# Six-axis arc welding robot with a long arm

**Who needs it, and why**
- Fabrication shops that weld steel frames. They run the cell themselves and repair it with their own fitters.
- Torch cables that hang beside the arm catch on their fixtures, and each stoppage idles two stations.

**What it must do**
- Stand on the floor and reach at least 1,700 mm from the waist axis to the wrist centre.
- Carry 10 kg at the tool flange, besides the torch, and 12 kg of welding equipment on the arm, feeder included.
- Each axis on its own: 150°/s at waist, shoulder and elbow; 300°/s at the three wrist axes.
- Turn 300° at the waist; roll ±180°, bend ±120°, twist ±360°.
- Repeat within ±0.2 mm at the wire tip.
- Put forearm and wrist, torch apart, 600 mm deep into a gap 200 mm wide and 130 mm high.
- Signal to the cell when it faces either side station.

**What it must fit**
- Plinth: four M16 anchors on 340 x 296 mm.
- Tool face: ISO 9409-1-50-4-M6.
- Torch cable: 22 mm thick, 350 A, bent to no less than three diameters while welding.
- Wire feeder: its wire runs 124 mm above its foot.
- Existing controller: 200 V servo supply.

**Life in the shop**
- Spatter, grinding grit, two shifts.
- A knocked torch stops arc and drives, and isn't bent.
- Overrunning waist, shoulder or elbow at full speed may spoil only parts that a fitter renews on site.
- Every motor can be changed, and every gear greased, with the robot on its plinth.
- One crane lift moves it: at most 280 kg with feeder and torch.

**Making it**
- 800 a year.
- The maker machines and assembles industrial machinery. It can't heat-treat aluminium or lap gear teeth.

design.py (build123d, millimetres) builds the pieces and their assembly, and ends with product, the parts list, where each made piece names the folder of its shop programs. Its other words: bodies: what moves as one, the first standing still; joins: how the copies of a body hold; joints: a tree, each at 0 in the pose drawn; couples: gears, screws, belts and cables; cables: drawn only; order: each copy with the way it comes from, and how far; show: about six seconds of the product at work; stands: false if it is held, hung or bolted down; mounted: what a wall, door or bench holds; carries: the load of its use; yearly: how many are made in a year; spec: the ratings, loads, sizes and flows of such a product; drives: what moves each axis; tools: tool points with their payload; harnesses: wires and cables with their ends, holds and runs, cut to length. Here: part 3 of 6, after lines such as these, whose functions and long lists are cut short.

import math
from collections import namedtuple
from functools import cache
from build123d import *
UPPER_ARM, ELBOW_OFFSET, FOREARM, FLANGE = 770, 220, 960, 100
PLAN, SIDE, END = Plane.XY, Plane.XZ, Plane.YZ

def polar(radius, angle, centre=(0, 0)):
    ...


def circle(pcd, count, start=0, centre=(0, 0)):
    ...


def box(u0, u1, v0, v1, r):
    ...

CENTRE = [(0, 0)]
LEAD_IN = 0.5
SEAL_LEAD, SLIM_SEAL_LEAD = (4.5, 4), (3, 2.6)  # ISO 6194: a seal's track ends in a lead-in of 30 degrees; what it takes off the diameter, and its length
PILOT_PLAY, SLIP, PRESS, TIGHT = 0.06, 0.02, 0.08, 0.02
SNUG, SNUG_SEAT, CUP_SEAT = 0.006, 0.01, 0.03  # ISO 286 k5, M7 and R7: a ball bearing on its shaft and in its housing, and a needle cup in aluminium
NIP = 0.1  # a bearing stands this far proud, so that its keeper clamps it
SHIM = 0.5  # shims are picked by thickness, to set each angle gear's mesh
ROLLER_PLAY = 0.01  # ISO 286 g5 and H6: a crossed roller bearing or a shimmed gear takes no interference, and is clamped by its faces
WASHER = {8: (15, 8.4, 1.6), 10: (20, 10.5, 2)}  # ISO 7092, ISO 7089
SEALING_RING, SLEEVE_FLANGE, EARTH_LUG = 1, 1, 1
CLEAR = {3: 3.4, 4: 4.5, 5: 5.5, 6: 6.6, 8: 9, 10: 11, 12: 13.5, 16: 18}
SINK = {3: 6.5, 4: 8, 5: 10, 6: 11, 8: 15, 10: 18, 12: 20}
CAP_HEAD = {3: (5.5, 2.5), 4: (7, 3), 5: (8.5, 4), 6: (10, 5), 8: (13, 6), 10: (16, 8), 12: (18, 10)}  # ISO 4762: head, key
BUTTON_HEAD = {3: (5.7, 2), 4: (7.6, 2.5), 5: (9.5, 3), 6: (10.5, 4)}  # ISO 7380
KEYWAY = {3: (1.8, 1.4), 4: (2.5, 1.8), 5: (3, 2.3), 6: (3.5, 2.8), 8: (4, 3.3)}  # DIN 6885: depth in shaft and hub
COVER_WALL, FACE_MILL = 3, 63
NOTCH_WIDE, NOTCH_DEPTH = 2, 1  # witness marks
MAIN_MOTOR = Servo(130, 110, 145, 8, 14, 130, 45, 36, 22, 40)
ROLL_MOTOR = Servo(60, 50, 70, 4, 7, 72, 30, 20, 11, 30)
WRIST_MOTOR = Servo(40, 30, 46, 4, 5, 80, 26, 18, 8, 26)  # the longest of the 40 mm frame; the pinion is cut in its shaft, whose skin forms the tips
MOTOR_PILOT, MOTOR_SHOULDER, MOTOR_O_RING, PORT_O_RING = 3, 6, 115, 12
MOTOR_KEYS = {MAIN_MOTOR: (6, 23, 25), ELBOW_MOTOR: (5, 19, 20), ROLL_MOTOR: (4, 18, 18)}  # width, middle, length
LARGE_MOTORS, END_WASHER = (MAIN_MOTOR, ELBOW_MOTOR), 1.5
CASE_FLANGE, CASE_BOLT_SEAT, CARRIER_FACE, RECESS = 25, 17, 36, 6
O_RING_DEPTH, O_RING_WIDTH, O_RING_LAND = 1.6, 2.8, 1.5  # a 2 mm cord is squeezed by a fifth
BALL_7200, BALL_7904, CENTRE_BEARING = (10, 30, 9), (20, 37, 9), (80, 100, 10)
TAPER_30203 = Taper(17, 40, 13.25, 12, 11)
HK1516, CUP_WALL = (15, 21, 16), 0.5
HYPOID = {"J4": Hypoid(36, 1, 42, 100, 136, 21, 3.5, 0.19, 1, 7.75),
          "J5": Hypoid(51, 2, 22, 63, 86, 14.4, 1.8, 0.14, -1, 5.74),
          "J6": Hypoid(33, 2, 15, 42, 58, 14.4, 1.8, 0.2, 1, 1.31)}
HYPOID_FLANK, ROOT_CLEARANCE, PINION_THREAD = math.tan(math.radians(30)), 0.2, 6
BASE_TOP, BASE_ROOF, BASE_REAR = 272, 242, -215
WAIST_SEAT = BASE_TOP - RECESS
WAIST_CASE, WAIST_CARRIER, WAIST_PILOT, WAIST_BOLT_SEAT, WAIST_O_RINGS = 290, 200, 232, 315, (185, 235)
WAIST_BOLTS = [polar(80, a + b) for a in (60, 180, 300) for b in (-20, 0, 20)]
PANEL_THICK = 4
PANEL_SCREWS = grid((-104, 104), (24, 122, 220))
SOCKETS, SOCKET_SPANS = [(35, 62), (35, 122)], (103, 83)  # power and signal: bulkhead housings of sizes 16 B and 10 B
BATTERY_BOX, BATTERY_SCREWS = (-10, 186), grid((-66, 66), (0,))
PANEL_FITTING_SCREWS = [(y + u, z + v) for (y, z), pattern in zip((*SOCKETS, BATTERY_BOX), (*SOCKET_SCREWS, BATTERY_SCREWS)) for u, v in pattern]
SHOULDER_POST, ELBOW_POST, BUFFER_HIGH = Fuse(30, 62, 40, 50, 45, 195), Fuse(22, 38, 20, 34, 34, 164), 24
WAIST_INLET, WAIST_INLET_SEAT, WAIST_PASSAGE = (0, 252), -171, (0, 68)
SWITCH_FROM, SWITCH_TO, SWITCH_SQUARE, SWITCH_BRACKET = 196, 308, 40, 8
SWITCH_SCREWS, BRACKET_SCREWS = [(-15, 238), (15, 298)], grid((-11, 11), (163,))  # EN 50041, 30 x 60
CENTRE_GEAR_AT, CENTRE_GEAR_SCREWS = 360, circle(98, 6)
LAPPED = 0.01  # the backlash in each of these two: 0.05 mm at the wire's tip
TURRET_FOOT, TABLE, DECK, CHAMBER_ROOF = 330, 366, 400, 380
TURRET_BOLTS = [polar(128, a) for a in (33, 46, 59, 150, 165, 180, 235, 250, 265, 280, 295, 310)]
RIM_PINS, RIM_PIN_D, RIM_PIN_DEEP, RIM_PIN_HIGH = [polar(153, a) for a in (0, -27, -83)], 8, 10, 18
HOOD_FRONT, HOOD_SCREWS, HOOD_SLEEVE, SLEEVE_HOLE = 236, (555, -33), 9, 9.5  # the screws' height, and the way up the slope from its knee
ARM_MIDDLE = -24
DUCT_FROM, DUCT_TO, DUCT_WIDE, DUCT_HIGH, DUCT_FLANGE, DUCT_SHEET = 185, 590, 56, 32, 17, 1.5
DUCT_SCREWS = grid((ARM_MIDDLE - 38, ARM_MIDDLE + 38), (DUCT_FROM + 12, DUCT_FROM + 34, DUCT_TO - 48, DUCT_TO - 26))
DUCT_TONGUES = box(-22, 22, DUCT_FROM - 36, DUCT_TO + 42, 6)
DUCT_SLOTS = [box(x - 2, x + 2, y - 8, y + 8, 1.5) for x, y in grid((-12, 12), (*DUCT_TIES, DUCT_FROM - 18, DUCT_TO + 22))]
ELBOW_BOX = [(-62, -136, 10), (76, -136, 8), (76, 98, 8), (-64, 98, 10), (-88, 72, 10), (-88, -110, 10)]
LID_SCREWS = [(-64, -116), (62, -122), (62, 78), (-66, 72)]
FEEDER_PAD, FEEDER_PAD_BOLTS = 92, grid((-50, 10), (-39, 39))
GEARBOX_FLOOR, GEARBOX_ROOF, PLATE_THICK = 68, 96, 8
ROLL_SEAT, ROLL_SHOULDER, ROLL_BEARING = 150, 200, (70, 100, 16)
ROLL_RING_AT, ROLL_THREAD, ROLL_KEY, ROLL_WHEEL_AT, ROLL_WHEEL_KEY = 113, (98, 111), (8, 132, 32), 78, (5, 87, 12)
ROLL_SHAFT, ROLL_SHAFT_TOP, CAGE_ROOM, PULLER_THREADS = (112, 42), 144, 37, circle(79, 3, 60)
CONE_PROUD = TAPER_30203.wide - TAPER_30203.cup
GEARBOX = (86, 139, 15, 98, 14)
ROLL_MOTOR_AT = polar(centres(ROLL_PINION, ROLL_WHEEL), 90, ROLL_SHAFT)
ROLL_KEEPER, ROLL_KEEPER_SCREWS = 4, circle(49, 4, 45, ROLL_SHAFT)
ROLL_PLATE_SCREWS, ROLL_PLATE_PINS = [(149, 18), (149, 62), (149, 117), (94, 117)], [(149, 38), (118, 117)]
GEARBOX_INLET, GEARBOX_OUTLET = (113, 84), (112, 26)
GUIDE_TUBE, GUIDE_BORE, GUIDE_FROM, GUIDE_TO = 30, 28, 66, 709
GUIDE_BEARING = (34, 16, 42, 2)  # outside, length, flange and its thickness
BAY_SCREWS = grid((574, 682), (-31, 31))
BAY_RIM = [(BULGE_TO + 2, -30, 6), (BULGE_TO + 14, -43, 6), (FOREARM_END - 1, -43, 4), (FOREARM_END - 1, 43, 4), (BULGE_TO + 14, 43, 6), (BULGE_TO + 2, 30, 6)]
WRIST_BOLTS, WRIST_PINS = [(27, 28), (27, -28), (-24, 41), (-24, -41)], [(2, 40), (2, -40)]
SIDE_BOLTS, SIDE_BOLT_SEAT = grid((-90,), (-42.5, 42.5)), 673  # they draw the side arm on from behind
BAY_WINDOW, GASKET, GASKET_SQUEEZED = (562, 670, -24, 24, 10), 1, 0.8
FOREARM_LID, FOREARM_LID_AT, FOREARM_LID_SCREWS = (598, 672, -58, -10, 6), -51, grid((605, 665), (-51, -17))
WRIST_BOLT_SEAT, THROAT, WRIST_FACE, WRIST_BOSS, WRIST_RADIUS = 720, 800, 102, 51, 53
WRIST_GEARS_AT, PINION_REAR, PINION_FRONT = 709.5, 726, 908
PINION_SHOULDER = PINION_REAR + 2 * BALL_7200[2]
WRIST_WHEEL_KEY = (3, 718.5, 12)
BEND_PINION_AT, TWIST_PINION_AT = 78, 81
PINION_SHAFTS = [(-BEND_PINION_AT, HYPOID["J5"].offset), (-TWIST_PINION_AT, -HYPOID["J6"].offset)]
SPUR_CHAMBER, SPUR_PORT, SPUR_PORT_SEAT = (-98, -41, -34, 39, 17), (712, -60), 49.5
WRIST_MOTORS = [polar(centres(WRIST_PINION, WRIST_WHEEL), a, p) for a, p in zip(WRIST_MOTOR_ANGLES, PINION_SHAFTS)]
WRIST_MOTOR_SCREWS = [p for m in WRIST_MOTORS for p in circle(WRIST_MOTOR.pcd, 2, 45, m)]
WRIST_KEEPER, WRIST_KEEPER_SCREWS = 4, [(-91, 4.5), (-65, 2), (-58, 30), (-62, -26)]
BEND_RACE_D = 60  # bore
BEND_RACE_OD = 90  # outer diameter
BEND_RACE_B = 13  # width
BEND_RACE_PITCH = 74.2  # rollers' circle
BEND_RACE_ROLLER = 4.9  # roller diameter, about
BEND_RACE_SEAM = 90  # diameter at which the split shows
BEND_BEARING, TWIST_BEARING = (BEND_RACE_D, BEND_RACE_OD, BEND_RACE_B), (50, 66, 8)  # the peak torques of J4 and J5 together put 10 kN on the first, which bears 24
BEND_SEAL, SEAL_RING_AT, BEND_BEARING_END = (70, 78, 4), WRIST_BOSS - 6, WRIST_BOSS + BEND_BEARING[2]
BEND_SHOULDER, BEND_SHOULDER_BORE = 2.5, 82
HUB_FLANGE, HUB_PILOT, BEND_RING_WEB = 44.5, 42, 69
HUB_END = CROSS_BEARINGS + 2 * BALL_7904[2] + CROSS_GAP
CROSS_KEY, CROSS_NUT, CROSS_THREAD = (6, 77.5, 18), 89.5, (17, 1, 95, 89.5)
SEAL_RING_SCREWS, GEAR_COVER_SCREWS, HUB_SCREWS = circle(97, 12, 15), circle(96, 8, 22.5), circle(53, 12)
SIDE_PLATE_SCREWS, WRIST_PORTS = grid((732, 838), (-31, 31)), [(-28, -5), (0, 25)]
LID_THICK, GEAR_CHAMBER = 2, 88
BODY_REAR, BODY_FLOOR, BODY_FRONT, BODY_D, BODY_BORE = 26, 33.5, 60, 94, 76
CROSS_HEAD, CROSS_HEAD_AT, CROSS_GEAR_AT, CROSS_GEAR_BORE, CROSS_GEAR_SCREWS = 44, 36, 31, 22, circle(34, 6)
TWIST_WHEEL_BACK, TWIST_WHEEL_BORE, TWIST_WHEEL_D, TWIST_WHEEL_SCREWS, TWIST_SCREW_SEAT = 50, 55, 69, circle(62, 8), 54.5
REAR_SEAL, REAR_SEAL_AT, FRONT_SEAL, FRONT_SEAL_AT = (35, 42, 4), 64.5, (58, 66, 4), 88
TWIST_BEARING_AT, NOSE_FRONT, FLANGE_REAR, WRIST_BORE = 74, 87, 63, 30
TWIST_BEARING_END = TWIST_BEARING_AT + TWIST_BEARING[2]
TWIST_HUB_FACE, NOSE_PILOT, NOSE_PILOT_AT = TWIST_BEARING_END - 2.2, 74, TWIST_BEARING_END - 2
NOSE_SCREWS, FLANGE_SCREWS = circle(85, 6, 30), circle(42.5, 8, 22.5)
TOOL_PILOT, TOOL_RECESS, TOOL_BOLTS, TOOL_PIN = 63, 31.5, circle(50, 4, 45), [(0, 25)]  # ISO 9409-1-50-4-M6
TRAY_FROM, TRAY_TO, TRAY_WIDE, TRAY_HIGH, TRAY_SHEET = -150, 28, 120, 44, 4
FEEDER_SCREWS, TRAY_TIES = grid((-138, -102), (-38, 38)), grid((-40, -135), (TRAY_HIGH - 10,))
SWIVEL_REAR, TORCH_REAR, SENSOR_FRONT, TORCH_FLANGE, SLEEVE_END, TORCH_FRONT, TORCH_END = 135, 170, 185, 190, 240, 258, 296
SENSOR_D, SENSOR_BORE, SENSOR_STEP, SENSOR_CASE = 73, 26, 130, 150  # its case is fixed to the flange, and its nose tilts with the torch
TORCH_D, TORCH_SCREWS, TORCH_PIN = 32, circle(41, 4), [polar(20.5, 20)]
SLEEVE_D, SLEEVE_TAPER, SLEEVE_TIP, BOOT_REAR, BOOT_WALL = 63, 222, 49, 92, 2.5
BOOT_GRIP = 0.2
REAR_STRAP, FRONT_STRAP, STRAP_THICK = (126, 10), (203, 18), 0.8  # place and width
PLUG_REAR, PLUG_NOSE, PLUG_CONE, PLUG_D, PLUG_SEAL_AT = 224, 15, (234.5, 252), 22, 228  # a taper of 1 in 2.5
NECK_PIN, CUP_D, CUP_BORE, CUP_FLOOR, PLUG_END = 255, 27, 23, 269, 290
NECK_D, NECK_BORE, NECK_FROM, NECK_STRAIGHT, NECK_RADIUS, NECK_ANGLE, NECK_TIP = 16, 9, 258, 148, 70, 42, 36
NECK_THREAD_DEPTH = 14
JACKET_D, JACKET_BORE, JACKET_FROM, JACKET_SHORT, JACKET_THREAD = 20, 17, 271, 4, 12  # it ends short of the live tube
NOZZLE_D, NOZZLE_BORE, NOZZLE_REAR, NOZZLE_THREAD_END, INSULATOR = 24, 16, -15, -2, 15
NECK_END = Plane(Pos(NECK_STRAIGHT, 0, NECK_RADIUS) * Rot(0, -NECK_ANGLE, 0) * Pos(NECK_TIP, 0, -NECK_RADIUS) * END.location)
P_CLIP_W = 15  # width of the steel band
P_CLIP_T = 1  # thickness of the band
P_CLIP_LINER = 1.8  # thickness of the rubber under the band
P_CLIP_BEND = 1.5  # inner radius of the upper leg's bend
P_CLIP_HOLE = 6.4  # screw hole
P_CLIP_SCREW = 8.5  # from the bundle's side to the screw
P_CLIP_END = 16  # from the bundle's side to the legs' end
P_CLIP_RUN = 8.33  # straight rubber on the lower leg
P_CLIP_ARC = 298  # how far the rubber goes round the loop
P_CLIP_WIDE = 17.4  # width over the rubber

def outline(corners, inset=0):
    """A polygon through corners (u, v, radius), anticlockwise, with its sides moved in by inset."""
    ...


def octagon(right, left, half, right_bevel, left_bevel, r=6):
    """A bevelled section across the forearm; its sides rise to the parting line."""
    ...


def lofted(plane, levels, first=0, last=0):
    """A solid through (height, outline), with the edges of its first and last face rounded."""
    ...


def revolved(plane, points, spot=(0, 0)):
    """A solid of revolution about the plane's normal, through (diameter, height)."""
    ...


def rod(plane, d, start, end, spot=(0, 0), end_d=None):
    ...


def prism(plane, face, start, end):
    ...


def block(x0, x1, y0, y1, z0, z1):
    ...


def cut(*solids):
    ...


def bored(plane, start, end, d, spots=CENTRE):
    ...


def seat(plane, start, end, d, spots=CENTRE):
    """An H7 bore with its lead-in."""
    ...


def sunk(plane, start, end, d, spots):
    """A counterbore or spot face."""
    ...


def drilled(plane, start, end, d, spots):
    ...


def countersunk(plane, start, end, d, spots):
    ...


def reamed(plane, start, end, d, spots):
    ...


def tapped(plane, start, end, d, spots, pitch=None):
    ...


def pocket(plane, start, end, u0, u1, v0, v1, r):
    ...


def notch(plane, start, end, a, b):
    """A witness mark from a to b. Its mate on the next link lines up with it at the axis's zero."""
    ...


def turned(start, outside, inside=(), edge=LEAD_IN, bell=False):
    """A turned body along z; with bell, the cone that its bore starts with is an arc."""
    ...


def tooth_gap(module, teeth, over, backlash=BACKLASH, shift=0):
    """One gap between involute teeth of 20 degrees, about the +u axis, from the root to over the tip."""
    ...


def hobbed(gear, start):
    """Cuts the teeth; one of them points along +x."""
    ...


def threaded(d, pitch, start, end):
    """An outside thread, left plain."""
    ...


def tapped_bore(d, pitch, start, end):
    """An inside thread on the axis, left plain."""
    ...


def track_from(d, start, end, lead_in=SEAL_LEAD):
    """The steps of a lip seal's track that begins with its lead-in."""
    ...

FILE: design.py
def make_twist_hub():
    face, flange_at = TWIST_HUB_FACE, TWIST_WHEEL_BACK + SHIM
    with BuildPart() as hub:
        turned(flange_at - 3, [(TWIST_WHEEL_BORE - SLIP, flange_at), (TWIST_WHEEL_D, TWIST_SCREW_SEAT), (55, TWIST_BEARING_AT), (TWIST_BEARING[0] - ROLLER_PLAY, face)],
               [(48, REAR_SEAL_AT + 5), (REAR_SEAL[0] + 0.5, face)], 0.3)
        drilled(PLAN, flange_at, TWIST_SCREW_SEAT, CLEAR[3], TWIST_WHEEL_SCREWS)
        tapped(PLAN, face, face - 6.8, 3, FLANGE_SCREWS)
    return hub.part


def make_wrist_nose():
    with BuildPart() as nose:
        turned(BODY_FRONT - 3, [(BODY_BORE - SLIP, BODY_FRONT), (BODY_D, NOSE_PILOT_AT - NIP), (NOSE_PILOT - PILOT_PLAY, TWIST_BEARING_END - 0.3)],
               [(70, TWIST_BEARING_AT - 4), (61, TWIST_BEARING_AT), (TWIST_BEARING[1], TWIST_BEARING_END - 0.3)])
        drilled(PLAN, NOSE_PILOT_AT - NIP, BODY_FRONT, CLEAR[4], NOSE_SCREWS)
    return nose.part


def make_nose_cap():
    """It clamps the J6 bearing's outer ring, and holds the lip seal against a shoulder."""
    _, cup, wide = FRONT_SEAL
    with BuildPart() as cap:
        turned(NOSE_PILOT_AT, [(BODY_D, NOSE_FRONT), (cup + 6, FRONT_SEAL_AT)], [(NOSE_PILOT, TWIST_BEARING_END), (cup - 4, FRONT_SEAL_AT - wide), (cup, FRONT_SEAL_AT)], 0.3)
        drilled(PLAN, NOSE_FRONT, NOSE_PILOT_AT, CLEAR[4], NOSE_SCREWS)
        notch(PLAN, NOSE_FRONT, NOSE_FRONT - NOTCH_DEPTH / 2, (cup / 2 + 5, 0), (BODY_D / 2 + 1, 0))
    return cap.part


def make_tool_flange():
    """ISO 9409-1-50-4-M6: pilot 63, recess 31.5 H7, pin hole 6 H7."""
    with BuildPart() as flange:
        turned(FLANGE_REAR, [*track_from(REAR_SEAL[0], FLANGE_REAR, TWIST_BEARING_END - 2, SLIM_SEAL_LEAD), (TWIST_BEARING[0] - SLIP, TWIST_BEARING_END),
                             *track_from(FRONT_SEAL[0], TWIST_BEARING_END, FRONT_SEAL_AT + 1, SLIM_SEAL_LEAD), (TOOL_PILOT, FLANGE)], [(WRIST_BORE, FLANGE - 6), (TOOL_RECESS, FLANGE)], 0.3)
        sunk(PLAN, FLANGE, FLANGE - 14, SINK[3], FLANGE_SCREWS)
        drilled(PLAN, FLANGE - 14, TWIST_BEARING_END - 2, CLEAR[3], FLANGE_SCREWS)
        tapped(PLAN, FLANGE, FLANGE - 7.6, 6, TOOL_BOLTS)
        reamed(PLAN, FLANGE, FLANGE - 7, 6, TOOL_PIN)
        notch(END, TOOL_PILOT / 2, TOOL_PILOT / 2 - NOTCH_DEPTH, (0, FRONT_SEAL_AT), (0, FRONT_SEAL_AT + 5))
    return flange.part


# ======== Torch. Current, gas and wire pass swivel, body, plug, neck, diffuser and tip; boot, sleeves, hand nut and insulator cover what is live; jacket and nozzle are dead.
def boot_body(wall):
    """What the boot covers, with this wall round it."""
    steps = [(SENSOR_D, BOOT_REAR), (SENSOR_D, SENSOR_CASE), (SLEEVE_D, FRONT_STRAP[0] - 2), (SLEEVE_D, SLEEVE_TAPER), (SLEEVE_TIP, SLEEVE_END - 0.5)]
    return revolved(PLAN, [(0, BOOT_REAR), *[(d + 2 * wall, z) for d, z in steps], (0, steps[-1][1])])


def make_torch_boot():
    with BuildPart() as boot:
        add(boot_body(BOOT_WALL))
        cut(boot_body(-BOOT_GRIP))
    return boot.part


def make_torch_sleeve():
    with BuildPart() as cover:
        turned(SENSOR_FRONT, [(SLEEVE_D, SLEEVE_TAPER), (SLEEVE_D, SLEEVE_END - 0.5, SLEEVE_TIP)], [(51, TORCH_FLANGE + 5), (TORCH_D + 0.2, SLEEVE_END - 0.5)])
    return cover.part


def make_torch_body():
    """The cone centres the neck and passes the current; the slot clocks it."""
    cone_from, cone_to = PLUG_CONE
    with BuildPart() as body:
        turned(TORCH_REAR, [(SENSOR_BORE - SLIP, SENSOR_FRONT), (50, TORCH_FLANGE), (TORCH_D, SLEEVE_END - 4), (27, SLEEVE_END), (30, SLEEVE_END + 14), (27, TORCH_FRONT)],
               [(16, TORCH_REAR + 19), (14.5, TORCH_REAR + 23), (12, PLUG_REAR - 2), (PLUG_NOSE, cone_from), (PLUG_NOSE, cone_to + 0.5, PLUG_D + 0.2), (PLUG_D + 0.2, TORCH_FRONT)])
        threaded(30, 1.5, SLEEVE_END + 14, SLEEVE_END)
        tapped_bore(16, 1.5, TORCH_REAR, TORCH_REAR + 19)
        drilled(PLAN, SENSOR_FRONT, TORCH_FLANGE, CLEAR[4], TORCH_SCREWS)
        reamed(PLAN, SENSOR_FRONT, TORCH_FLANGE + 1, 3, TORCH_PIN)
        pocket(END, 15.2, 9.5, -1.505, 1.505, NECK_PIN - 2.5, TORCH_FRONT + 3, 1.505)
    return body.part


def make_neck_plug():
    """Silver-soldered to the neck's tube; the jacket is bonded into its cup. The hand nut bears on the cup, and draws the cone into the torch body."""
    (cone_from, cone_to), nose = PLUG_CONE, PLUG_NOSE - PILOT_PLAY
    with BuildPart() as plug:
        turned(PLUG_REAR, [(nose, PLUG_SEAL_AT), (PLUG_NOSE - 2 * O_RING_DEPTH, PLUG_SEAL_AT + O_RING_WIDTH), (nose, cone_from + 5), (PLUG_NOSE + 2, cone_to, PLUG_D), (PLUG_D, TORCH_FRONT + 1),
                           (CUP_D, PLUG_END)], [(NECK_BORE, PLUG_REAR + 1, NECK_BORE - 1), (NECK_BORE - 1, NECK_FROM), (NECK_D + 0.1, CUP_FLOOR), (CUP_BORE, PLUG_END)], 0.3)
        reamed(END, PLUG_D / 2, 7, 3, [(0, NECK_PIN)])
    return plug.part


def make_jacket_bush():
    with BuildPart() as bush:
        turned(CUP_FLOOR, [(CUP_BORE - PILOT_PLAY, PLUG_END)], [(JACKET_BORE + 0.2, JACKET_FROM), (JACKET_D + PILOT_PLAY, PLUG_END)], 0.2)
    return bush.part


def make_hand_nut():
    with BuildPart() as nut:
        turned(SLEEVE_END, [(46, TORCH_FRONT + 2), (46, 276, 36), (36, TORCH_END, 33)], [(30, TORCH_FRONT), (28.5, PLUG_END), (JACKET_D + 1, TORCH_END)])
        tapped_bore(30, 1.5, SLEEVE_END, TORCH_FRONT)
        bored(PLAN, 270, SLEEVE_END + 7, 12, circle(54, 8))  # flutes for the fingers
    return nut.part


def bent_tube(start, outer, inner, short=0):
    with BuildPart() as tube:
        with BuildLine():
            straight = Line((start, 0, 0), (NECK_STRAIGHT, 0, 0))
            bend = TangentArc(straight @ 1, NECK_END.offset(-NECK_TIP).origin, tangent=straight % 1)
            Line(bend @ 1, NECK_END.offset(-short).origin)
        with BuildSketch(END.offset(start)):
            Circle(outer / 2)
            Circle(inner / 2, mode=Mode.SUBTRACT)
        sweep()
    return tube.part


def make_torch_neck():
    with BuildPart() as neck:
        add(bent_tube(0, NECK_D, NECK_BORE))
        cut(rod(NECK_END, 10, -NECK_THREAD_DEPTH, 0))
    return neck.part


def make_neck_sleeve():
    return bent_tube(CUP_FLOOR - NECK_FROM, JACKET_BORE, NECK_D)


def make_neck_jacket():
    """It carries the nozzle, and takes 80 N m before it yields: four times what trips the shock sensor."""
    return bent_tube(JACKET_FROM - NECK_FROM, JACKET_D, JACKET_BORE, JACKET_SHORT)


def make_diffuser():
    with BuildPart() as diffuser:
        turned(-12, [(10, -2), (8.4, 0), (13, INSULATOR - 1), (10.5, 34)], [(5, 23), (6, 34)], 0.3)
        threaded(10, 1, -12, -2)
        tapped_bore(6, 1, 34, 23)
        drilled(END, 5.5, -6, 2.5, [(0, 20)])  # gas ports
    return diffuser.part


def make_nozzle():
    with BuildPart() as nozzle:
        turned(NOZZLE_REAR, [(NOZZLE_D, 45), (NOZZLE_D, 74, NOZZLE_BORE + 3)], [(JACKET_D, NOZZLE_THREAD_END), (JACKET_D - 1, INSULATOR), (NOZZLE_BORE, 74)], 0.4)
        tapped_bore(JACKET_D, 1, NOZZLE_REAR, NOZZLE_THREAD_END)
    return nozzle.part


# ======== Plates and sheet metal
def plate(shape, thick, *holes):
    """A flat piece with holes (diameter, spots)."""
    with BuildPart() as flat:
        extrude(shape, thick, dir=(0, 0, 1))
        for d, spots in holes:
            with Locations(*spots):
                Hole(d / 2)
    return flat.part


def make_connector_panel():
    with BuildPart() as panel:
        add(plate(outline(box(-113, 113, 14, 230, 8)), PANEL_THICK, (CLEAR[5], PANEL_SCREWS), (12, [BATTERY_BOX])))
        cut(*[prism(PLAN, outline(box(y - span / 2 + 8.5, y + span / 2 - 8.5, z - 18, z + 18, 2)), 0, PANEL_THICK) for (y, z), span in zip(SOCKETS, SOCKET_SPANS)])
        tapped(PLAN, PANEL_THICK, -2, 4, PANEL_FITTING_SCREWS)
    return panel.part


def make_switch_bracket():
    with BuildPart() as bracket:
        add(plate(outline(box(-22, 22, 152, SWITCH_TO, 4)), SWITCH_BRACKET, (CLEAR[6], BRACKET_SCREWS)))
        tapped(PLAN, SWITCH_BRACKET, -2, 5, SWITCH_SCREWS)
    return bracket.part


def make_switch_guard():
    return plate(outline(box(-26, 26, SWITCH_FROM + 8, SWITCH_TO + 4, 4)), LID_THICK, (CLEAR[5], SWITCH_SCREWS))


def make_elbow_lid():
    return plate(outline(ELBOW_BOX, 5), LID_THICK, (CLEAR[5], LID_SCREWS))


def make_side_plate():
    return plate(outline(box(724, 846, -39, 39, 6)), LID_THICK, (CLEAR[4], SIDE_PLATE_SCREWS))


def make_forearm_lid():
    return plate(outline(box(*FOREARM_LID)), LID_THICK, (CLEAR[4], FOREARM_LID_SCREWS))


def keeper(corners, thick, bore, shafts, screws):
    """It clamps the outer rings of a hypoid pinion's bearings, and takes the pinion's thrust."""
    with BuildPart() as flat:
        add(plate(outline(corners), thick, (bore, shafts)))
        drilled(PLAN, 0, thick, CLEAR[4], screws)
        countersunk(PLAN, 0, thick, 9, screws)
    return flat.part


def make_roll_keeper():
    x0, x1, y0, _, r = GEARBOX
    return keeper(box(x0 + 0.5, x1 - 0.5, y0 + 0.5, ROLL_SHAFT[1] + 26, r - 0.5), ROLL_KEEPER, CAGE_ROOM, [ROLL_SHAFT], ROLL_KEEPER_SCREWS)


def make_wrist_keeper():
    y0, y1, z0, z1, r = SPUR_CHAMBER
    return keeper(box(y0 + 0.5, y1 - 0.5, z0 + 0.5, z1 - 0.5, r - 0.5), WRIST_KEEPER, 24, PINION_SHAFTS, WRIST_KEEPER_SCREWS)


def gear_shim(outer, inner, screw, spots):
    with BuildPart() as shim:
        with BuildSketch():
            Circle(outer / 2)
            Circle(inner / 2, mode=Mode.SUBTRACT)
            with Locations(*spots):
                Circle(CLEAR[screw] / 2, mode=Mode.SUBTRACT)
        extrude(amount=SHIM)
    return shim.part


def make_bend_shim():
    return gear_shim(68, HUB_PILOT + 0.4, 4, HUB_SCREWS)


def make_bevel_shim():
    return gear_shim(CROSS_HEAD, CROSS_GEAR_BORE + 0.4, 4, CROSS_GEAR_SCREWS)


def make_twist_shim():
    return gear_shim(TWIST_WHEEL_D, TWIST_WHEEL_BORE + 0.4, 3, TWIST_WHEEL_SCREWS)


def make_bay_gasket():
    with BuildPart() as gasket:
        add(plate(outline(BAY_RIM, 0.5), GASKET, (CLEAR[4], BAY_SCREWS)))
        cut(prism(PLAN, outline(box(BAY_WINDOW[0] + 2, *BAY_WINDOW[1:])), 0, GASKET))
    return gasket.part

def make_roll_motor_plate():
    with BuildPart() as flat:
        add(plate(outline([(80, 7, 24), (156, 7, 6), (156, 124, 6), (80, 124, 6)]), PLATE_THICK))
        seat(PLAN, 0, PLATE_THICK + 0.5, ROLL_MOTOR.pilot, [ROLL_MOTOR_AT])
        tapped(PLAN, 0, PLATE_THICK + 2, ROLL_MOTOR.bolt, circle(ROLL_MOTOR.pcd, 4, 45, ROLL_MOTOR_AT))
        drilled(PLAN, 0, PLATE_THICK, CLEAR[5], ROLL_PLATE_SCREWS)
        reamed(PLAN, 0, PLATE_THICK + 1, 4, ROLL_PLATE_PINS)
        tapped(PLAN, 0, PLATE_THICK + 2, 10, [GEARBOX_OUTLET], 1)
    return flat.part


def make_wrist_motor_plate():
    with BuildPart() as flat:
        add(plate(outline(octagon(WRIST_FACE, 48, 51, 9, 26)), PLATE_THICK))
        seat(PLAN, 0, PLATE_THICK + 0.5, GUIDE_BEARING[0] - TIGHT)
        seat(PLAN, 0, PLATE_THICK + 0.5, WRIST_MOTOR.pilot, WRIST_MOTORS)
        tapped(PLAN, 0, PLATE_THICK + 1.5, WRIST_MOTOR.bolt, WRIST_MOTOR_SCREWS)
        drilled(PLAN, 0, PLATE_THICK, CLEAR[6], WRIST_BOLTS + SIDE_BOLTS)
        reamed(PLAN, 0, PLATE_THICK + 1, 5, WRIST_PINS)
    return flat.part


def folded(half_section, inner, outer, thick, start, end):
    """A symmetric folded section along y; the corners listed in inner and outer get the bend radii."""
    with BuildPart() as sheet:
        with BuildSketch(Plane.XZ.offset(-start)) as section:
            with BuildLine():
                Polyline([*half_section, *[(-x, z) for x, z in reversed(half_section)]], close=True)
            make_face()
            for corners, radius in ((inner, thick), (outer, 2 * thick)):
                fillet([v for v in section.vertices() if any(math.dist((abs(v.X), v.Y), half_section[k]) < 0.01 for k in corners)], radius)
        extrude(amount=end - start, dir=(0, 1, 0))
    return sheet.part


def make_harness_cover():
    half, t = DUCT_WIDE / 2, DUCT_SHEET
    section = [(half - t, DUCT_HIGH - t), (half - t, 0), (half + DUCT_FLANGE, 0), (half + DUCT_FLANGE, t), (half, t), (half, DUCT_HIGH)]
    with BuildPart() as cover:
        add(folded(section, (0, 4), (1, 5), t, DUCT_FROM, DUCT_TO))
        add(prism(PLAN, outline(DUCT_TONGUES), DUCT_HIGH - t, DUCT_HIGH))
        with Locations(*[(x - ARM_MIDDLE, y) for x, y in DUCT_SCREWS]):
            Hole(CLEAR[5] / 2)
        cut(*[prism(PLAN, outline(slot), DUCT_HIGH - t, DUCT_HIGH) for slot in DUCT_SLOTS])
    return cover.part


def make_feeder_tray():
    half, t = TRAY_WIDE / 2, TRAY_SHEET
    with BuildPart() as tray:
        add(folded([(half, 0), (half, TRAY_HIGH), (half - t, TRAY_HIGH), (half - t, t)], (3,), (0,), t, TRAY_FROM, TRAY_TO), rotation=(0, 0, -90))
        with Locations(*FEEDER_PAD_BOLTS):
            Hole(CLEAR[8] / 2)
        with Locations(*FEEDER_SCREWS):
            Hole(CLEAR[6] / 2)
        cut(*[rod(SIDE, 6, half - t, half, spot) for spot in TRAY_TIES])
    return tray.part


# ======== Bought units: their outer and mounting sizes, with the insides
def lathed(*points):
    with BuildPart() as part:
        add(revolved(PLAN, points))
    return part.part


def ring(outer, inner, start, end):
    return lathed((inner, start), (outer, start), (outer, end), (inner, end))


def hexagon(flats, start, end):
    return prism(PLAN, Face(Wire.make_polygon(circle(flats / math.cos(math.pi / 6), 6))), start, end)


def cog(d, teeth, deep, start, end, spot=(0, 0)):
    """A toothed wheel inside a bought reducer."""
    points = [polar(d / 2 - drop, 360 * (k + part) / teeth, spot) for k in range(teeth) for part, drop in ((0, 0), (0.3, 0), (0.65, deep))]
    return prism(PLAN, Face(Wire.make_polygon(points)), start, end)


def holes(d, start, end, spots):
    cut(*[rod(PLAN, d, start, end, spot) for spot in spots])


def key_slot(shaft, key, middle, length):
    with BuildSketch() as slot:
        with Locations((0, middle)):
            SlotOverall(length, key, rotation=90)
    return prism(END, slot.face(), shaft / 2 - KEYWAY[key][0], shaft / 2 - KEYWAY[key][0] + min(key, 7))


def make_key(shaft, key, length):
    with BuildPart() as part:
        add(key_slot(shaft, key, 0, length))
    return part.part


def make_screw(standard, d, length):
    head, key = (BUTTON_HEAD if standard in ("ISO7380", "ISO10642") else CAP_HEAD)[d]
    shank = [(0, -length), (0.8 * d, -length), (d, 0.1 * d - length)]
    crown, top = {"ISO4762": ([(d, 0), (head, 0), (head, 0.9 * d), (head - 0.2 * d, d)], d),
                  "ISO7380": ([(d, 0), (head, 0), (head, 0.1 * d), (0.85 * head, 0.33 * d), (0.5 * head, 0.55 * d)], 0.55 * d),
                  "ISO10642": ([(d, -0.62 * d), (2.24 * d, 0)], 0)}[standard]
    with BuildPart() as screw:
        add(revolved(PLAN, [*shank, *crown, (0, top)]))
        cut(hexagon(key, top - 0.45 * d, top))
    return screw.part


def make_locking_nut():
    """ISO 7040 M6."""
    with BuildPart() as nut:
        add([hexagon(10, 0, 5.2), rod(PLAN, 9.4, 5.2, 7, end_d=8)])
        Hole(3)
    return nut.part


def make_washer(d):
    outer, inner, thick = WASHER[d]
    return ring(outer, inner, 0, thick)


def make_cover_sleeve():
    foot = -SLEEVE_FLANGE - COVER_WALL
    return lathed((6.2, 0), (6.2, foot), (HOOD_SLEEVE, foot), (HOOD_SLEEVE, -SLEEVE_FLANGE), (13, -SLEEVE_FLANGE), (13, 0))


def make_rim_pin():
    """The crests beside its grooves grip the hole; they are drawn as one band"""
    d, length = RIM_PIN_D, RIM_PIN_DEEP + RIM_PIN_HIGH
    return lathed((0, 0), (d - 0.6, 0), (d + PRESS, 1), (d + PRESS, RIM_PIN_DEEP), (d, length / 2), (d, length - 0.5), (d - 0.6, length), (0, length))


def make_dowel(d, length):
    return lathed((0, 0), (d - 0.6, 0), (d, 0.5), (d, length - 0.5), (d - 0.6, length), (0, length))


def make_bearing_inner(d, outer, wide):
    land, ball = d + 0.3 * (outer - d), 0.04 * (outer - d)
    return lathed((d, 0), (land, 0), (land, wide / 2 - ball), (land + 2 * ball, wide / 2), (land, wide / 2 + ball), (land, wide), (d, wide))


def make_bearing_outer(d, outer, wide):
    land, ball, rim = d + 0.3 * (outer - d) + 0.1, 0.04 * (outer - d), outer - 0.3 * (outer - d)
    return lathed((land, 0.4), (rim, 0.4), (rim, 0), (outer - 0.6, 0), (outer - 0.5, 0.5), (outer, 0.7), (outer, wide - 0.7), (outer - 0.5, wide - 0.5), (outer - 0.6, wide),
                  (rim, wide), (rim, wide - 0.4), (land, wide - 0.4), (land, wide / 2 + ball), (land + 2 * ball, wide / 2), (land, wide / 2 - ball))


def make_taper_cup(b):
    """Its back face is at z = 0."""
    return lathed((b.outer - 9, 0), (b.outer - 1, 0), (b.outer, 0.5), (b.outer, b.cup - 0.3), (b.outer - 0.6, b.cup), (b.outer - 4, b.cup))


def make_taper_cone(b):
    """With its rollers and cage."""
    front = b.wide - b.cone
    track = [(b.outer - 9.05 + 5 * z / b.cup, z) for z in (front + 0.5, b.cup - 0.5)]
    return lathed((b.d, front), (b.d + 6, front), (b.d + 6, front + 1.5), *track, (b.d + 10, b.cup + 0.5), (b.d + 10, b.wide), (b.d, b.wide))


def make_needle_cup(d, outer, wide):
    with BuildPart() as cup:
        add(rod(PLAN, outer, 0, wide))
        fillet(cup.edges().filter_by(GeomType.CIRCLE), 0.8 * CUP_WALL)
        holes(outer - 2 * CUP_WALL, CUP_WALL, wide - CUP_WALL, CENTRE)
        holes(d + 0.6, 0, wide, CENTRE)
    return cup.part


def make_needle_cage(d, outer, wide):
    needle = (outer - d) / 2 - CUP_WALL
    with BuildPart() as cage:
        add(ring(d + 1.5 * needle, d + 0.6 * needle, CUP_WALL + 0.1, wide - CUP_WALL - 0.1))
        add([rod(PLAN, needle - 0.02, CUP_WALL + 0.6, wide - CUP_WALL - 0.6, spot) for spot in circle(d + needle, 15)])
    return cage.part


def make_bend_race_outer_ring():
    p, h, c = BEND_RACE_PITCH / 2, BEND_RACE_ROLLER * 0.707, BEND_RACE_B / 2
    with BuildPart() as ring:
        with BuildSketch(Plane.XZ):
            with BuildLine():  # the V is the rollers' track
                Polyline((p + 0.25, 0), (BEND_RACE_OD / 2, 0), (BEND_RACE_OD / 2, BEND_RACE_B), (p + 0.25, BEND_RACE_B), (p + 0.25, c + h), (p + 0.25 + h, c), (p + 0.25, c - h), close=True)
            make_face()
        revolve(axis=Axis.Z)
        chamfer(ring.edges().filter_by(GeomType.CIRCLE).group_by(SortBy.RADIUS)[-1], BEND_RACE_B * 0.05)
        with BuildSketch(Plane.XZ):
            with Locations((BEND_RACE_SEAM / 2, c)):
                Rectangle(0.8, BEND_RACE_B * 0.04)
        revolve(axis=Axis.Z, mode=Mode.SUBTRACT)
    return ring.part


def make_bend_race_inner_ring():
    p, h, c = BEND_RACE_PITCH / 2, BEND_RACE_ROLLER * 0.707, BEND_RACE_B / 2
    with BuildPart() as ring:
        with BuildSketch(Plane.XZ):
            with BuildLine():  # the row of crossed rollers is drawn as one ridge on this ring
                Polyline((BEND_RACE_D / 2, 0), (p - 0.25, 0), (p - 0.25, c - h), (p, c - h), (p + h, c), (p, c + h), (p - 0.25, c + h), (p - 0.25, BEND_RACE_B), (BEND_RACE_D / 2, BEND_RACE_B), close=True)
            make_face()
        revolve(axis=Axis.Z)
        chamfer(ring.edges().filter_by(GeomType.CIRCLE).group_by(SortBy.RADIUS)[0], BEND_RACE_B * 0.05)
        with BuildSketch(Plane.XZ):
            with Locations((BEND_RACE_SEAM / 2, c)):
                Rectangle(0.8, BEND_RACE_B * 0.04)
        revolve(axis=Axis.Z, mode=Mode.SUBTRACT)
    return ring.part


def make_guide_bearing():
    outer, length, flange, thick = GUIDE_BEARING
    bore = GUIDE_TUBE + 0.15
    return lathed((bore + 2, -thick), (flange, -thick), (flange, 0), (outer, 0), (outer, length - thick - LEAD_IN), (outer - 1, length - thick), (bore, length - thick), (bore, 1 - thick))


def make_cable_bush(hole, bore, length=11):
    ribs = [point for z in range(3, length, 3) for point in ((hole - 0.4, z), (hole + 0.5, z), (hole - 0.4, z + 2))]
    return lathed((bore, -1), (bore + 3, -3), (hole + 3, -2), (hole + 3, 0), (hole - 0.4, 0), *ribs, (max(hole - 2.5, bore + 0.5), length), (bore, length - 7))


def make_lip_seal(d, outer, wide):
    third = (outer - d) / 3
    return lathed((d + third / 2, 0), (outer, 0), (outer, wide), (outer - third, wide), (outer - third, wide / 3), (d + third, wide / 3), (d + third, 0.9 * wide),
                  (d + third / 2, 0.9 * wide), (d, 0.65 * wide), (d, 0.5 * wide))


def make_o_ring(bore, cord=2):
    with BuildPart() as seal:
        Torus((bore + cord) / 2, cord / 2)
    return seal.part


def o_ring_groove(bore, face, way, spots=CENTRE):
    """For a 2 mm cord, in a face that looks along way."""
    cut(*[Pos(*spot) * ring(bore - 0.6 + 2 * O_RING_WIDTH, bore - 0.6, face - way * O_RING_DEPTH, face) for spot in spots])


def make_grease_nipple():
    with BuildPart() as nipple:
        add(revolved(PLAN, [(0, -5.5), (10, -5.5), (10, 0), (6, 4), (4.5, 7), (6.5, 8.5), (4.5, 11), (0, 11)]))
        add(hexagon(11, 0, 3.5))
    return nipple.part


def make_grease_plug():
    with BuildPart() as plug:
        add(revolved(PLAN, [(0, -8), (10, -8), (10, 0), (14, 0), (14, 2.5), (13, 3), (0, 3)]))
        cut(hexagon(5, -2, 3))
    return plug.part


def make_eye_bolt():
    with BuildPart() as eye:
        add(revolved(PLAN, [(0, -20.5), (12, -20.5), (12, 0), (30, 0), (26, 10), (0, 10)]))
        with Locations((0, 0, 27.2)):
            Torus(21, 6, rotation=(90, 0, 0))
    return eye.part


def make_buffer(d, post):
    with BuildPart() as buffer:
        add(rod(PLAN, d, 0, BUFFER_HIGH))
        fillet(buffer.edges().filter_by(GeomType.CIRCLE), 3)
        Hole((post.neck - 0.8) / 2)
    return buffer.part


def make_bearing_nut(d, outer, high, slot):
    """Its clamping face is at z = 0."""
    with BuildPart() as nut:
        add(revolved(PLAN, [(d, -high), (outer, -high), (outer, -high / 4), (outer - slot, 0), (d, 0)]))
        with PolarLocations(outer / 2, 4):
            Box(slot, slot, 3 * high, mode=Mode.SUBTRACT)
    return nut.part


def make_p_clip_band(d):
    r, b = d / 2 + P_CLIP_LINER + P_CLIP_T / 2, P_CLIP_BEND + P_CLIP_T / 2  # to the middle of the band: the loop, the upper leg's bend
    zl, zu = r + P_CLIP_T / 2, 1.5 * P_CLIP_T + 0.2
    fall = math.asin((zl - zu - b) / (r + b))
    xb = (r + b) * math.cos(fall)
    deg = math.degrees(fall)
    with BuildPart() as band:
        with BuildLine(Plane.XZ) as path:
            Line((d / 2 + P_CLIP_END, P_CLIP_T / 2), (0, P_CLIP_T / 2))
            CenterArc((0, zl), r, -90, -270 - deg)
            CenterArc((xb, zu + b), b, 180 - deg, 90 + deg)
            Line((xb, zu), (d / 2 + P_CLIP_END, zu))
        with BuildSketch(Plane(origin=(d / 2 + P_CLIP_END, 0, P_CLIP_T / 2), x_dir=(0, 1, 0), z_dir=(-1, 0, 0))):
            Rectangle(P_CLIP_W, P_CLIP_T)
        sweep(path=path.line)
        with Locations((d / 2 + P_CLIP_SCREW, 0)):
            Cylinder(P_CLIP_HOLE / 2, 10, mode=Mode.SUBTRACT)
        fillet(band.edges().filter_by(Axis.Z).group_by(Axis.X)[-1], 0.4 * P_CLIP_W)  # the legs' rounded ends
    return band.part


def make_p_clip_liner(d):
    r = d / 2 + P_CLIP_LINER  # the band's inside
    zl = r + P_CLIP_T
    with BuildPart() as liner:
        with BuildSketch(Plane.YZ) as channel:  # a channel that grips the band's edges
            with Locations((0, (P_CLIP_T + P_CLIP_LINER - 0.8) / 2)):
                Rectangle(P_CLIP_WIDE, P_CLIP_T + P_CLIP_LINER + 0.8)
            with Locations((0, P_CLIP_T / 2)):
                Rectangle(P_CLIP_W + 0.1, P_CLIP_T + 0.1, mode=Mode.SUBTRACT)
            with Locations((0, -0.5)):
                Rectangle(P_CLIP_W - 4, 1.2, mode=Mode.SUBTRACT)
        extrude(amount=P_CLIP_RUN)
        revolve(channel.sketch, axis=Axis((0, 0, zl), (0, 1, 0)), revolution_arc=P_CLIP_ARC)
        split(bisect_by=Plane.XY)  # the screw presses the lips flat on the face below
    return liner.part


# ---- Servo motors: the flange face is at z = 0, the shaft points to +z
def motor_section(m, inset=0):
    half = m.square / 2
    bevel = m.square - (m.pcd / 2 - CAP_HEAD[m.bolt][0] / 2 - 1) * math.sqrt(2)
    side = [(half - bevel, -half, 2), (half, bevel - half, 2), (half, half - bevel, 2), (half - bevel, half, 2)]
    return outline(side + [(-u, -v, r) for u, v, r in side], inset)


def make_motor_stator(m):
    with BuildPart() as stator:
        add(prism(PLAN, outline(box(-m.square / 2, m.square / 2, -m.square / 2, m.square / 2, m.square / 10)), -m.flange, 0))
        add(prism(PLAN, motor_section(m), -m.stator, -m.flange))
        add(revolved(PLAN, [(0, 0), (m.pilot - PILOT_PLAY, 0), (m.pilot - PILOT_PLAY, MOTOR_PILOT - LEAD_IN), (m.pilot - 1, MOTOR_PILOT), (0, MOTOR_PILOT)]))
        holes(CLEAR[m.bolt], -m.flange, 0, circle(m.pcd, 4, 45))
        holes(m.square / 2 + 1, -m.stator, -m.flange, CENTRE)
        holes(m.shaft + 4.1, -m.flange, MOTOR_PILOT, CENTRE)
        if m is MAIN_MOTOR:
            o_ring_groove(MOTOR_O_RING, 0, 1)
    return stator.part


def shaft_thread(m):
    """Size, mouth and floor of the thread in the shaft's end."""
    return MOTOR_KEYS[m][0], m.reach, m.reach - min(m.shaft, 16)


def make_motor_rotor(m, pinion=None):
    journal, shaft, tail = m.shaft + 4, m.shaft - SLIP, -m.stator - m.brake - 4
    with BuildPart() as rotor:
        add(revolved(PLAN, [(0, tail), (m.shaft, tail), (m.shaft, 0.2 - m.stator), (m.square / 2, 0.2 - m.stator), (m.square / 2, -m.flange - 0.2), (journal, -m.flange - 0.2),
                            (journal, MOTOR_SHOULDER), (shaft, MOTOR_SHOULDER), (shaft, m.reach - LEAD_IN), (shaft - 1, m.reach), (0, m.reach)]))
        if pinion:
            hobbed(pinion, m.reach - pinion.width)
        else:
            cut(key_slot(m.shaft, *MOTOR_KEYS[m]))
            holes(*shaft_thread(m), CENTRE)
    return rotor.part


def motor_sockets(m):
    """Mouth of the power socket, mouth of the encoder socket, and the way that their plugs come out."""
    if m in LARGE_MOTORS:
        return *[(m.square / 2 + 14, y, -m.stator - 8) for y in (-17, 17)], (0, 0, 1)
    if m is ROLL_MOTOR:
        return *[(m.square / 2 + 6, 0, -m.stator - z) for z in (8, 22)], (1, 0, 0)
    return *[(0, y, -m.stator - m.brake - m.cap) for y in (-7, 7)], (0, 0, -1)


def make_motor_brake(m):
    rear = -m.stator - m.brake
    with BuildPart() as brake:
        add(prism(PLAN, motor_section(m, 0.5), rear, -m.stator))
        holes(m.shaft + 0.1, rear, -m.stator, CENTRE)
        if m in LARGE_MOTORS:
            add(block(m.square / 2 - 12, m.square / 2 + 26, -28, 28, rear, -m.stator - 14))
            add([rod(PLAN, d, z - 7, z, (x, y)) for d, (x, y, z) in zip((21, 15), motor_sockets(m))])
        elif m is ROLL_MOTOR:
            add(block(m.square / 2 - 2, m.square / 2 + 6, -11, 11, rear, -m.stator))
    return brake.part


def make_motor_encoder(m):
    front = -m.stator - m.brake
    with BuildPart() as cap:
        add(lofted(PLAN, [(front - part * m.cap, motor_section(m, inset * m.square)) for part, inset in ((0, 0.02), (0.3, 0.03), (0.4, 0.1), (1, 0.13))]))
        holes(m.shaft + 1, front - 5, front, CENTRE)
    return cap.part


# ---- Cycloidal reducers: the case's mounting face is at z = 0, the carrier's output face toward +z
def crank_gears(g):
    """Diameter of the input gear's teeth, and diameter and places of the three gears that it drives."""
    pinion = 0.7 * g.bore
    d = (g.body - 10 - pinion) / 2
    return pinion, d, circle(pinion + d + 0.4, 3, 90)


def make_reducer_case(g):
    with BuildPart() as case:
        add(revolved(PLAN, [(g.carrier + 0.1, CASE_FLANGE), (g.carrier + 0.1, 14), (g.body - 11.9, 8), (g.body - 11.9, 5 - g.depth), (g.body - 21.9, 5 - g.depth), (g.body - 21.9, -g.depth),
                            (g.body, -g.depth), (g.body, -10), (g.pilot - 1, -10), (g.pilot - PILOT_PLAY, -9.5), (g.pilot - PILOT_PLAY, 0), (g.case, 0), (g.case, CASE_FLANGE - 1), (g.case - 2, CASE_FLANGE)]))
        add([rod(PLAN, 4, 5 - g.depth, 6, spot) for spot in circle(g.body - 11.9, 40)])  # ring of pins
        holes(CLEAR[g.bolt], 0, CASE_FLANGE, circle(g.pcd, g.bolts))
        holes(SINK[g.bolt], CASE_BOLT_SEAT, CASE_FLANGE, circle(g.pcd, g.bolts))
        o_ring_groove(g.pilot + 2, 0, -1)
    return case.part


def make_reducer_carrier(g, bolts, thread, ports=()):
    _, gear, cranks = crank_gears(g)
    with BuildPart() as carrier:
        add(revolved(PLAN, [(g.bore, -g.depth), (g.body - 22, -g.depth), (g.body - 22, 8.1), (g.body - 12, 8.1), (g.carrier - PILOT_PLAY, 14.1), (g.carrier - PILOT_PLAY, CARRIER_FACE - LEAD_IN),
                            (g.carrier - 1, CARRIER_FACE), (g.bore, CARRIER_FACE)]))
        add([cog(g.body - 16.5, 39, 2, z, z + 10) for z in (5.2 - g.depth, -4)])  # cycloid discs
        add([rod(PLAN, 16, -g.depth - 13, -g.depth, spot) for spot in cranks])
        add([cog(gear, 36, 2, -g.depth - 10, -g.depth - 2, spot) for spot in cranks])
        holes(g.bore, -g.depth, CARRIER_FACE, CENTRE)
        holes(thread, CARRIER_FACE - 20, CARRIER_FACE, bolts)
        o_ring_groove(g.seal, CARRIER_FACE, 1)
        if ports:  # grease passages
            holes(9, -g.depth, CARRIER_FACE, ports)
            o_ring_groove(PORT_O_RING, CARRIER_FACE, 1, ports)
    return carrier.part


def make_input_gear(g, m, teeth_at, screw_at):
    key = MOTOR_KEYS[m][0]
    pinion = crank_gears(g)[0]
    with BuildPart() as gear:
        add(revolved(PLAN, [(m.shaft, MOTOR_SHOULDER), (m.shaft + 13, MOTOR_SHOULDER), (m.shaft + 13, m.reach + 3), (pinion - 5, m.reach + 3), (pinion - 5, teeth_at + 1), (0, teeth_at + 1),
                            (0, m.reach + 1), (m.shaft, m.reach + 1)]))
        add(cog(pinion, 14, 2, teeth_at, teeth_at + 10))
        cut(block(0, m.shaft / 2 + KEYWAY[key][1], -key / 2, key / 2, MOTOR_SHOULDER, m.reach))
        holes(CLEAR[key], m.reach, screw_at, CENTRE)
        holes(SINK[key], screw_at, teeth_at + 11, CENTRE)
    return gear.part


def make_waist_case():
    with BuildPart() as case:
        add(revolved(PLAN, [(WAIST_CARRIER + 0.1, BASE_TOP + 2), (WAIST_CASE - 4, BASE_TOP + 2), (WAIST_CASE, BASE_TOP + 4), (WAIST_CASE, TURRET_FOOT), (WAIST_PILOT - PILOT_PLAY, TURRET_FOOT),
                            (WAIST_PILOT - PILOT_PLAY, TURRET_FOOT + 5), (WAIST_PILOT - 2, TURRET_FOOT + 6), (220, TURRET_FOOT + 6), (220, 326), (WAIST_CARRIER + 0.1, 326), (WAIST_CARRIER + 0.1, 316),
                            (222, 316), (222, 286), (WAIST_CARRIER + 0.1, 286)]))
        add([rod(PLAN, 6, 286, 316, spot) for spot in circle(222, 52)])  # ring of pins
        holes(10, TURRET_FOOT - 22, TURRET_FOOT, TURRET_BOLTS)
        o_ring_groove(WAIST_O_RINGS[1], TURRET_FOOT, 1)
    return case.part


def make_waist_carrier():
    with BuildPart() as carrier:
        add(revolved(PLAN, [(72, WAIST_SEAT), (WAIST_CARRIER - 1, WAIST_SEAT), (WAIST_CARRIER - PILOT_PLAY, WAIST_SEAT + LEAD_IN), (WAIST_CARRIER - PILOT_PLAY, 328), (80.1, 328), (80.1, 316), (72, 316)]))
        add([cog(215, 51, 3, z, z + 14) for z in (286.1, 301.9)])  # cycloid discs
        add([rod(PLAN, 18, 328, 340, spot) for spot in circle(152, 3)])
        add([cog(62, 36, 2, 330, 338, spot) for spot in circle(152, 3)])
        holes(72, WAIST_SEAT, 328, CENTRE)
        holes(CLEAR[12], WAIST_SEAT, 328, WAIST_BOLTS)
        holes(SINK[12], WAIST_BOLT_SEAT, 328, WAIST_BOLTS)
        holes(6, WAIST_SEAT, 328, [WAIST_PASSAGE])  # grease
        o_ring_groove(WAIST_O_RINGS[0], WAIST_SEAT, -1)
    return carrier.part


def make_waist_input():
    with BuildPart() as hub:
        add(revolved(PLAN, [(0, 316.1), (80, 316.1), (80, 350), (112, 350), (112, CENTRE_GEAR_AT), (82 - SLIP, CENTRE_GEAR_AT), (82 - SLIP, CHAMBER_ROOF), (80 + TIGHT, CHAMBER_ROOF),
                            (80 + TIGHT, CHAMBER_ROOF + 9), (0, CHAMBER_ROOF + 9)]))
        add(cog(89.6, 54, 2, 329, 339))
        holes(72, 316, DECK, CENTRE)
        holes(5, 350, CENTRE_GEAR_AT, CENTRE_GEAR_SCREWS)
    return hub.part


# ---- Angle gears, bought as lapped sets
def axial_pitch(g):
    return math.tau * g.offset / g.teeth


def lead(g):
    return g.starts * axial_pitch(g)


def reduction(j):
    return HYPOID[j].teeth / HYPOID[j].starts


def hypoid_gap(g):
    """The section of a gap in either gear of the set: u along the pinion, v outward from the tips."""
    side = [((axial_pitch(g) / 2 + g.ease) / 2 + (v + g.depth / 2) * HYPOID_FLANK, v) for v in (-g.depth - ROOT_CLEARANCE, 0.1)]
    return side + [(-u, v) for u, v in reversed(side)]


def ring_tips(g, pinion_at, way):
    """The height of a ring gear's tips; its teeth point along way."""
    return pinion_at - way * (g.head / 2 - g.depth)


def crown_teeth(g, tips, way):
    """Each gap winds outward as an involute of the circle that the pinion's axis touches."""
    near, far = (math.sqrt(d ** 2 / 4 - g.offset ** 2) + side * axial_pitch(g) for d, side in ((g.inner, -0.6), (g.outer, 0.6)))
    rolls = [math.sqrt(near ** 2 + (far ** 2 - near ** 2) * k / 6) for k in range(7)]
    gap = Solid.make_loft([Rot(0, 0, g.hand * math.degrees(roll / g.offset)) * Wire.make_polygon([(g.offset, -g.hand * (roll + u), tips + way * v) for u, v in hypoid_gap(g)]) for roll in rolls])
    cut(*[Rot(0, 0, g.first + 360 * k / g.teeth) * gap for k in range(g.teeth)])


def make_roll_ring_gear():
    """It slides on the spindle, and is drawn off by three threads in its hub when its shim is changed."""
    g, bore, end = HYPOID["J4"], ROLL_BEARING[0], ROLL_SEAT - SHIM
    tips, key = ring_tips(g, ROLL_SHAFT[0], -1), ROLL_KEY[0]
    with BuildPart() as gear:
        add(revolved(PLAN, [(bore, ROLL_RING_AT), (88, ROLL_RING_AT), (88, tips + 6), (g.inner, tips + 6), (g.inner, tips), (g.outer, tips), (g.outer, tips + 12), (88, tips + 16), (88, end), (bore, end)]))
        crown_teeth(g, tips, -1)
        cut(block(0, bore / 2 + KEYWAY[key][1], -key / 2, key / 2, ROLL_RING_AT, end))
        holes(5, ROLL_RING_AT, ROLL_RING_AT + 12, PULLER_THREADS)
    return gear.part


def make_bend_ring_gear():
    g, back = HYPOID["J5"], BEND_BEARING_END + SHIM
    tips = ring_tips(g, BEND_PINION_AT, 1)
    with BuildPart() as gear:
        add(revolved(PLAN, [(HUB_PILOT, back), (68, back), (68, back + BEND_SHOULDER), (g.outer, back + BEND_SHOULDER), (g.outer, tips), (g.inner, tips), (g.inner, BEND_RING_WEB), (HUB_PILOT, BEND_RING_WEB)]))
        crown_teeth(g, tips, 1)
        holes(CLEAR[4], back, BEND_RING_WEB, HUB_SCREWS)
        countersunk(PLAN, BEND_RING_WEB, back, 9, HUB_SCREWS)
    return gear.part


def make_twist_ring_gear():
    g, bore, back = HYPOID["J6"], BALL_7904[0], HUB_END + SHIM
    tips, key = ring_tips(g, TWIST_PINION_AT, 1), CROSS_KEY[0]
    with BuildPart() as gear:
        add(revolved(PLAN, [(bore, back), (HUB_PILOT - 2, back), (HUB_PILOT - 2, back + 2), (g.outer, back + 2), (g.outer, tips), (g.inner, tips), (g.inner, tips - 2.5), (31, tips - 2.5), (31, CROSS_NUT), (bore, CROSS_NUT)]))
        crown_teeth(g, tips, 1)
        cut(block(0, bore / 2 + KEYWAY[key][1], -key / 2, key / 2, back, CROSS_NUT))
    return gear.part


def hypoid_pinion(g, thread, wheel_at, d, shoulder, shank, head_at, tip_at, key):
    """A shaft with a thread, a keyed seat, a ground shank and a worm-like head."""
    with BuildPart() as half_turn:
        with BuildLine():
            Helix(lead(g), lead(g) / 2, g.head / 2)
        with BuildSketch(Plane.XZ):
            Polygon(*[(g.head / 2 + v, -u) for u, v in hypoid_gap(g)], align=None)
        sweep(is_frenet=True)
    with BuildPart() as pinion:
        add(revolved(PLAN, [(0, wheel_at - PINION_THREAD), (thread, wheel_at - PINION_THREAD), (thread, wheel_at + 2), (d + SNUG, wheel_at + 2), (d + SNUG, shoulder + SHIM), (shank, shoulder + SHIM),
                            (shank, head_at - axial_pitch(g) - 2), (g.head, head_at - axial_pitch(g)), (g.head, tip_at), (0, tip_at)]))
        cut(key_slot(d, *key))
        for k in range(math.ceil(2 * (tip_at - head_at) / lead(g)) + 1):
            for start in range(g.starts):
                cut(Pos(0, 0, head_at + k * lead(g) / 2) * Rot(0, 0, 180 * k + 360 * start / g.starts) * half_turn.part)
    return pinion.part


def make_roll_hypoid_pinion():
    return hypoid_pinion(HYPOID["J4"], 15, ROLL_WHEEL_AT, TAPER_30203.d, ROLL_SHAFT_TOP + CONE_PROUD, 23, 158, 184, ROLL_WHEEL_KEY)


def make_bend_hypoid_pinion():
    return hypoid_pinion(HYPOID["J5"], 8, WRIST_GEARS_AT, 10, PINION_SHOULDER, HK1516[0], FOREARM - 43, FOREARM - 26.5, WRIST_WHEEL_KEY)


def make_twist_hypoid_pinion():
    return hypoid_pinion(HYPOID["J6"], 8, WRIST_GEARS_AT, 10, PINION_SHOULDER, HK1516[0], FOREARM - 31, FOREARM - 15, WRIST_WHEEL_KEY)


def bevel_gear(gear, mate, front, back, first):
    """The apex of the pitch cone is the origin; the teeth are laid out on the back cone. front and back close the section, as (diameter, height)."""
    pitch, high = gear.module * gear.teeth / 2, mate.module * mate.teeth / 2
    cone = math.hypot(pitch, high)
    spread, toe = cone / high, 1 - gear.width / cone
    back_cone = Plane((0, 0, cone * spread), x_dir=(high, 0, -pitch), z_dir=(pitch, 0, high))
    tip, root = (back_cone.from_local_coords((pitch * spread + part * gear.module, 0)) for part in (1, -1.5))
    add(revolved(PLAN, [*front, *[(2 * p.X * part, p.Z * part) for p, part in ((root, toe), (tip, toe), (tip, 1), (root, 1))], *back]))
    heel = (back_cone * tooth_gap(gear.module, gear.teeth * spread, 0.1, LAPPED)).outer_wire()
    gap = Solid.make_loft([heel.scale(part, about=(0, 0, 0)) for part in (toe - 0.02, 1.02)], True)
    cut(*[Rot(0, 0, 360 * (k + first) / gear.teeth) * gap for k in range(gear.teeth)])
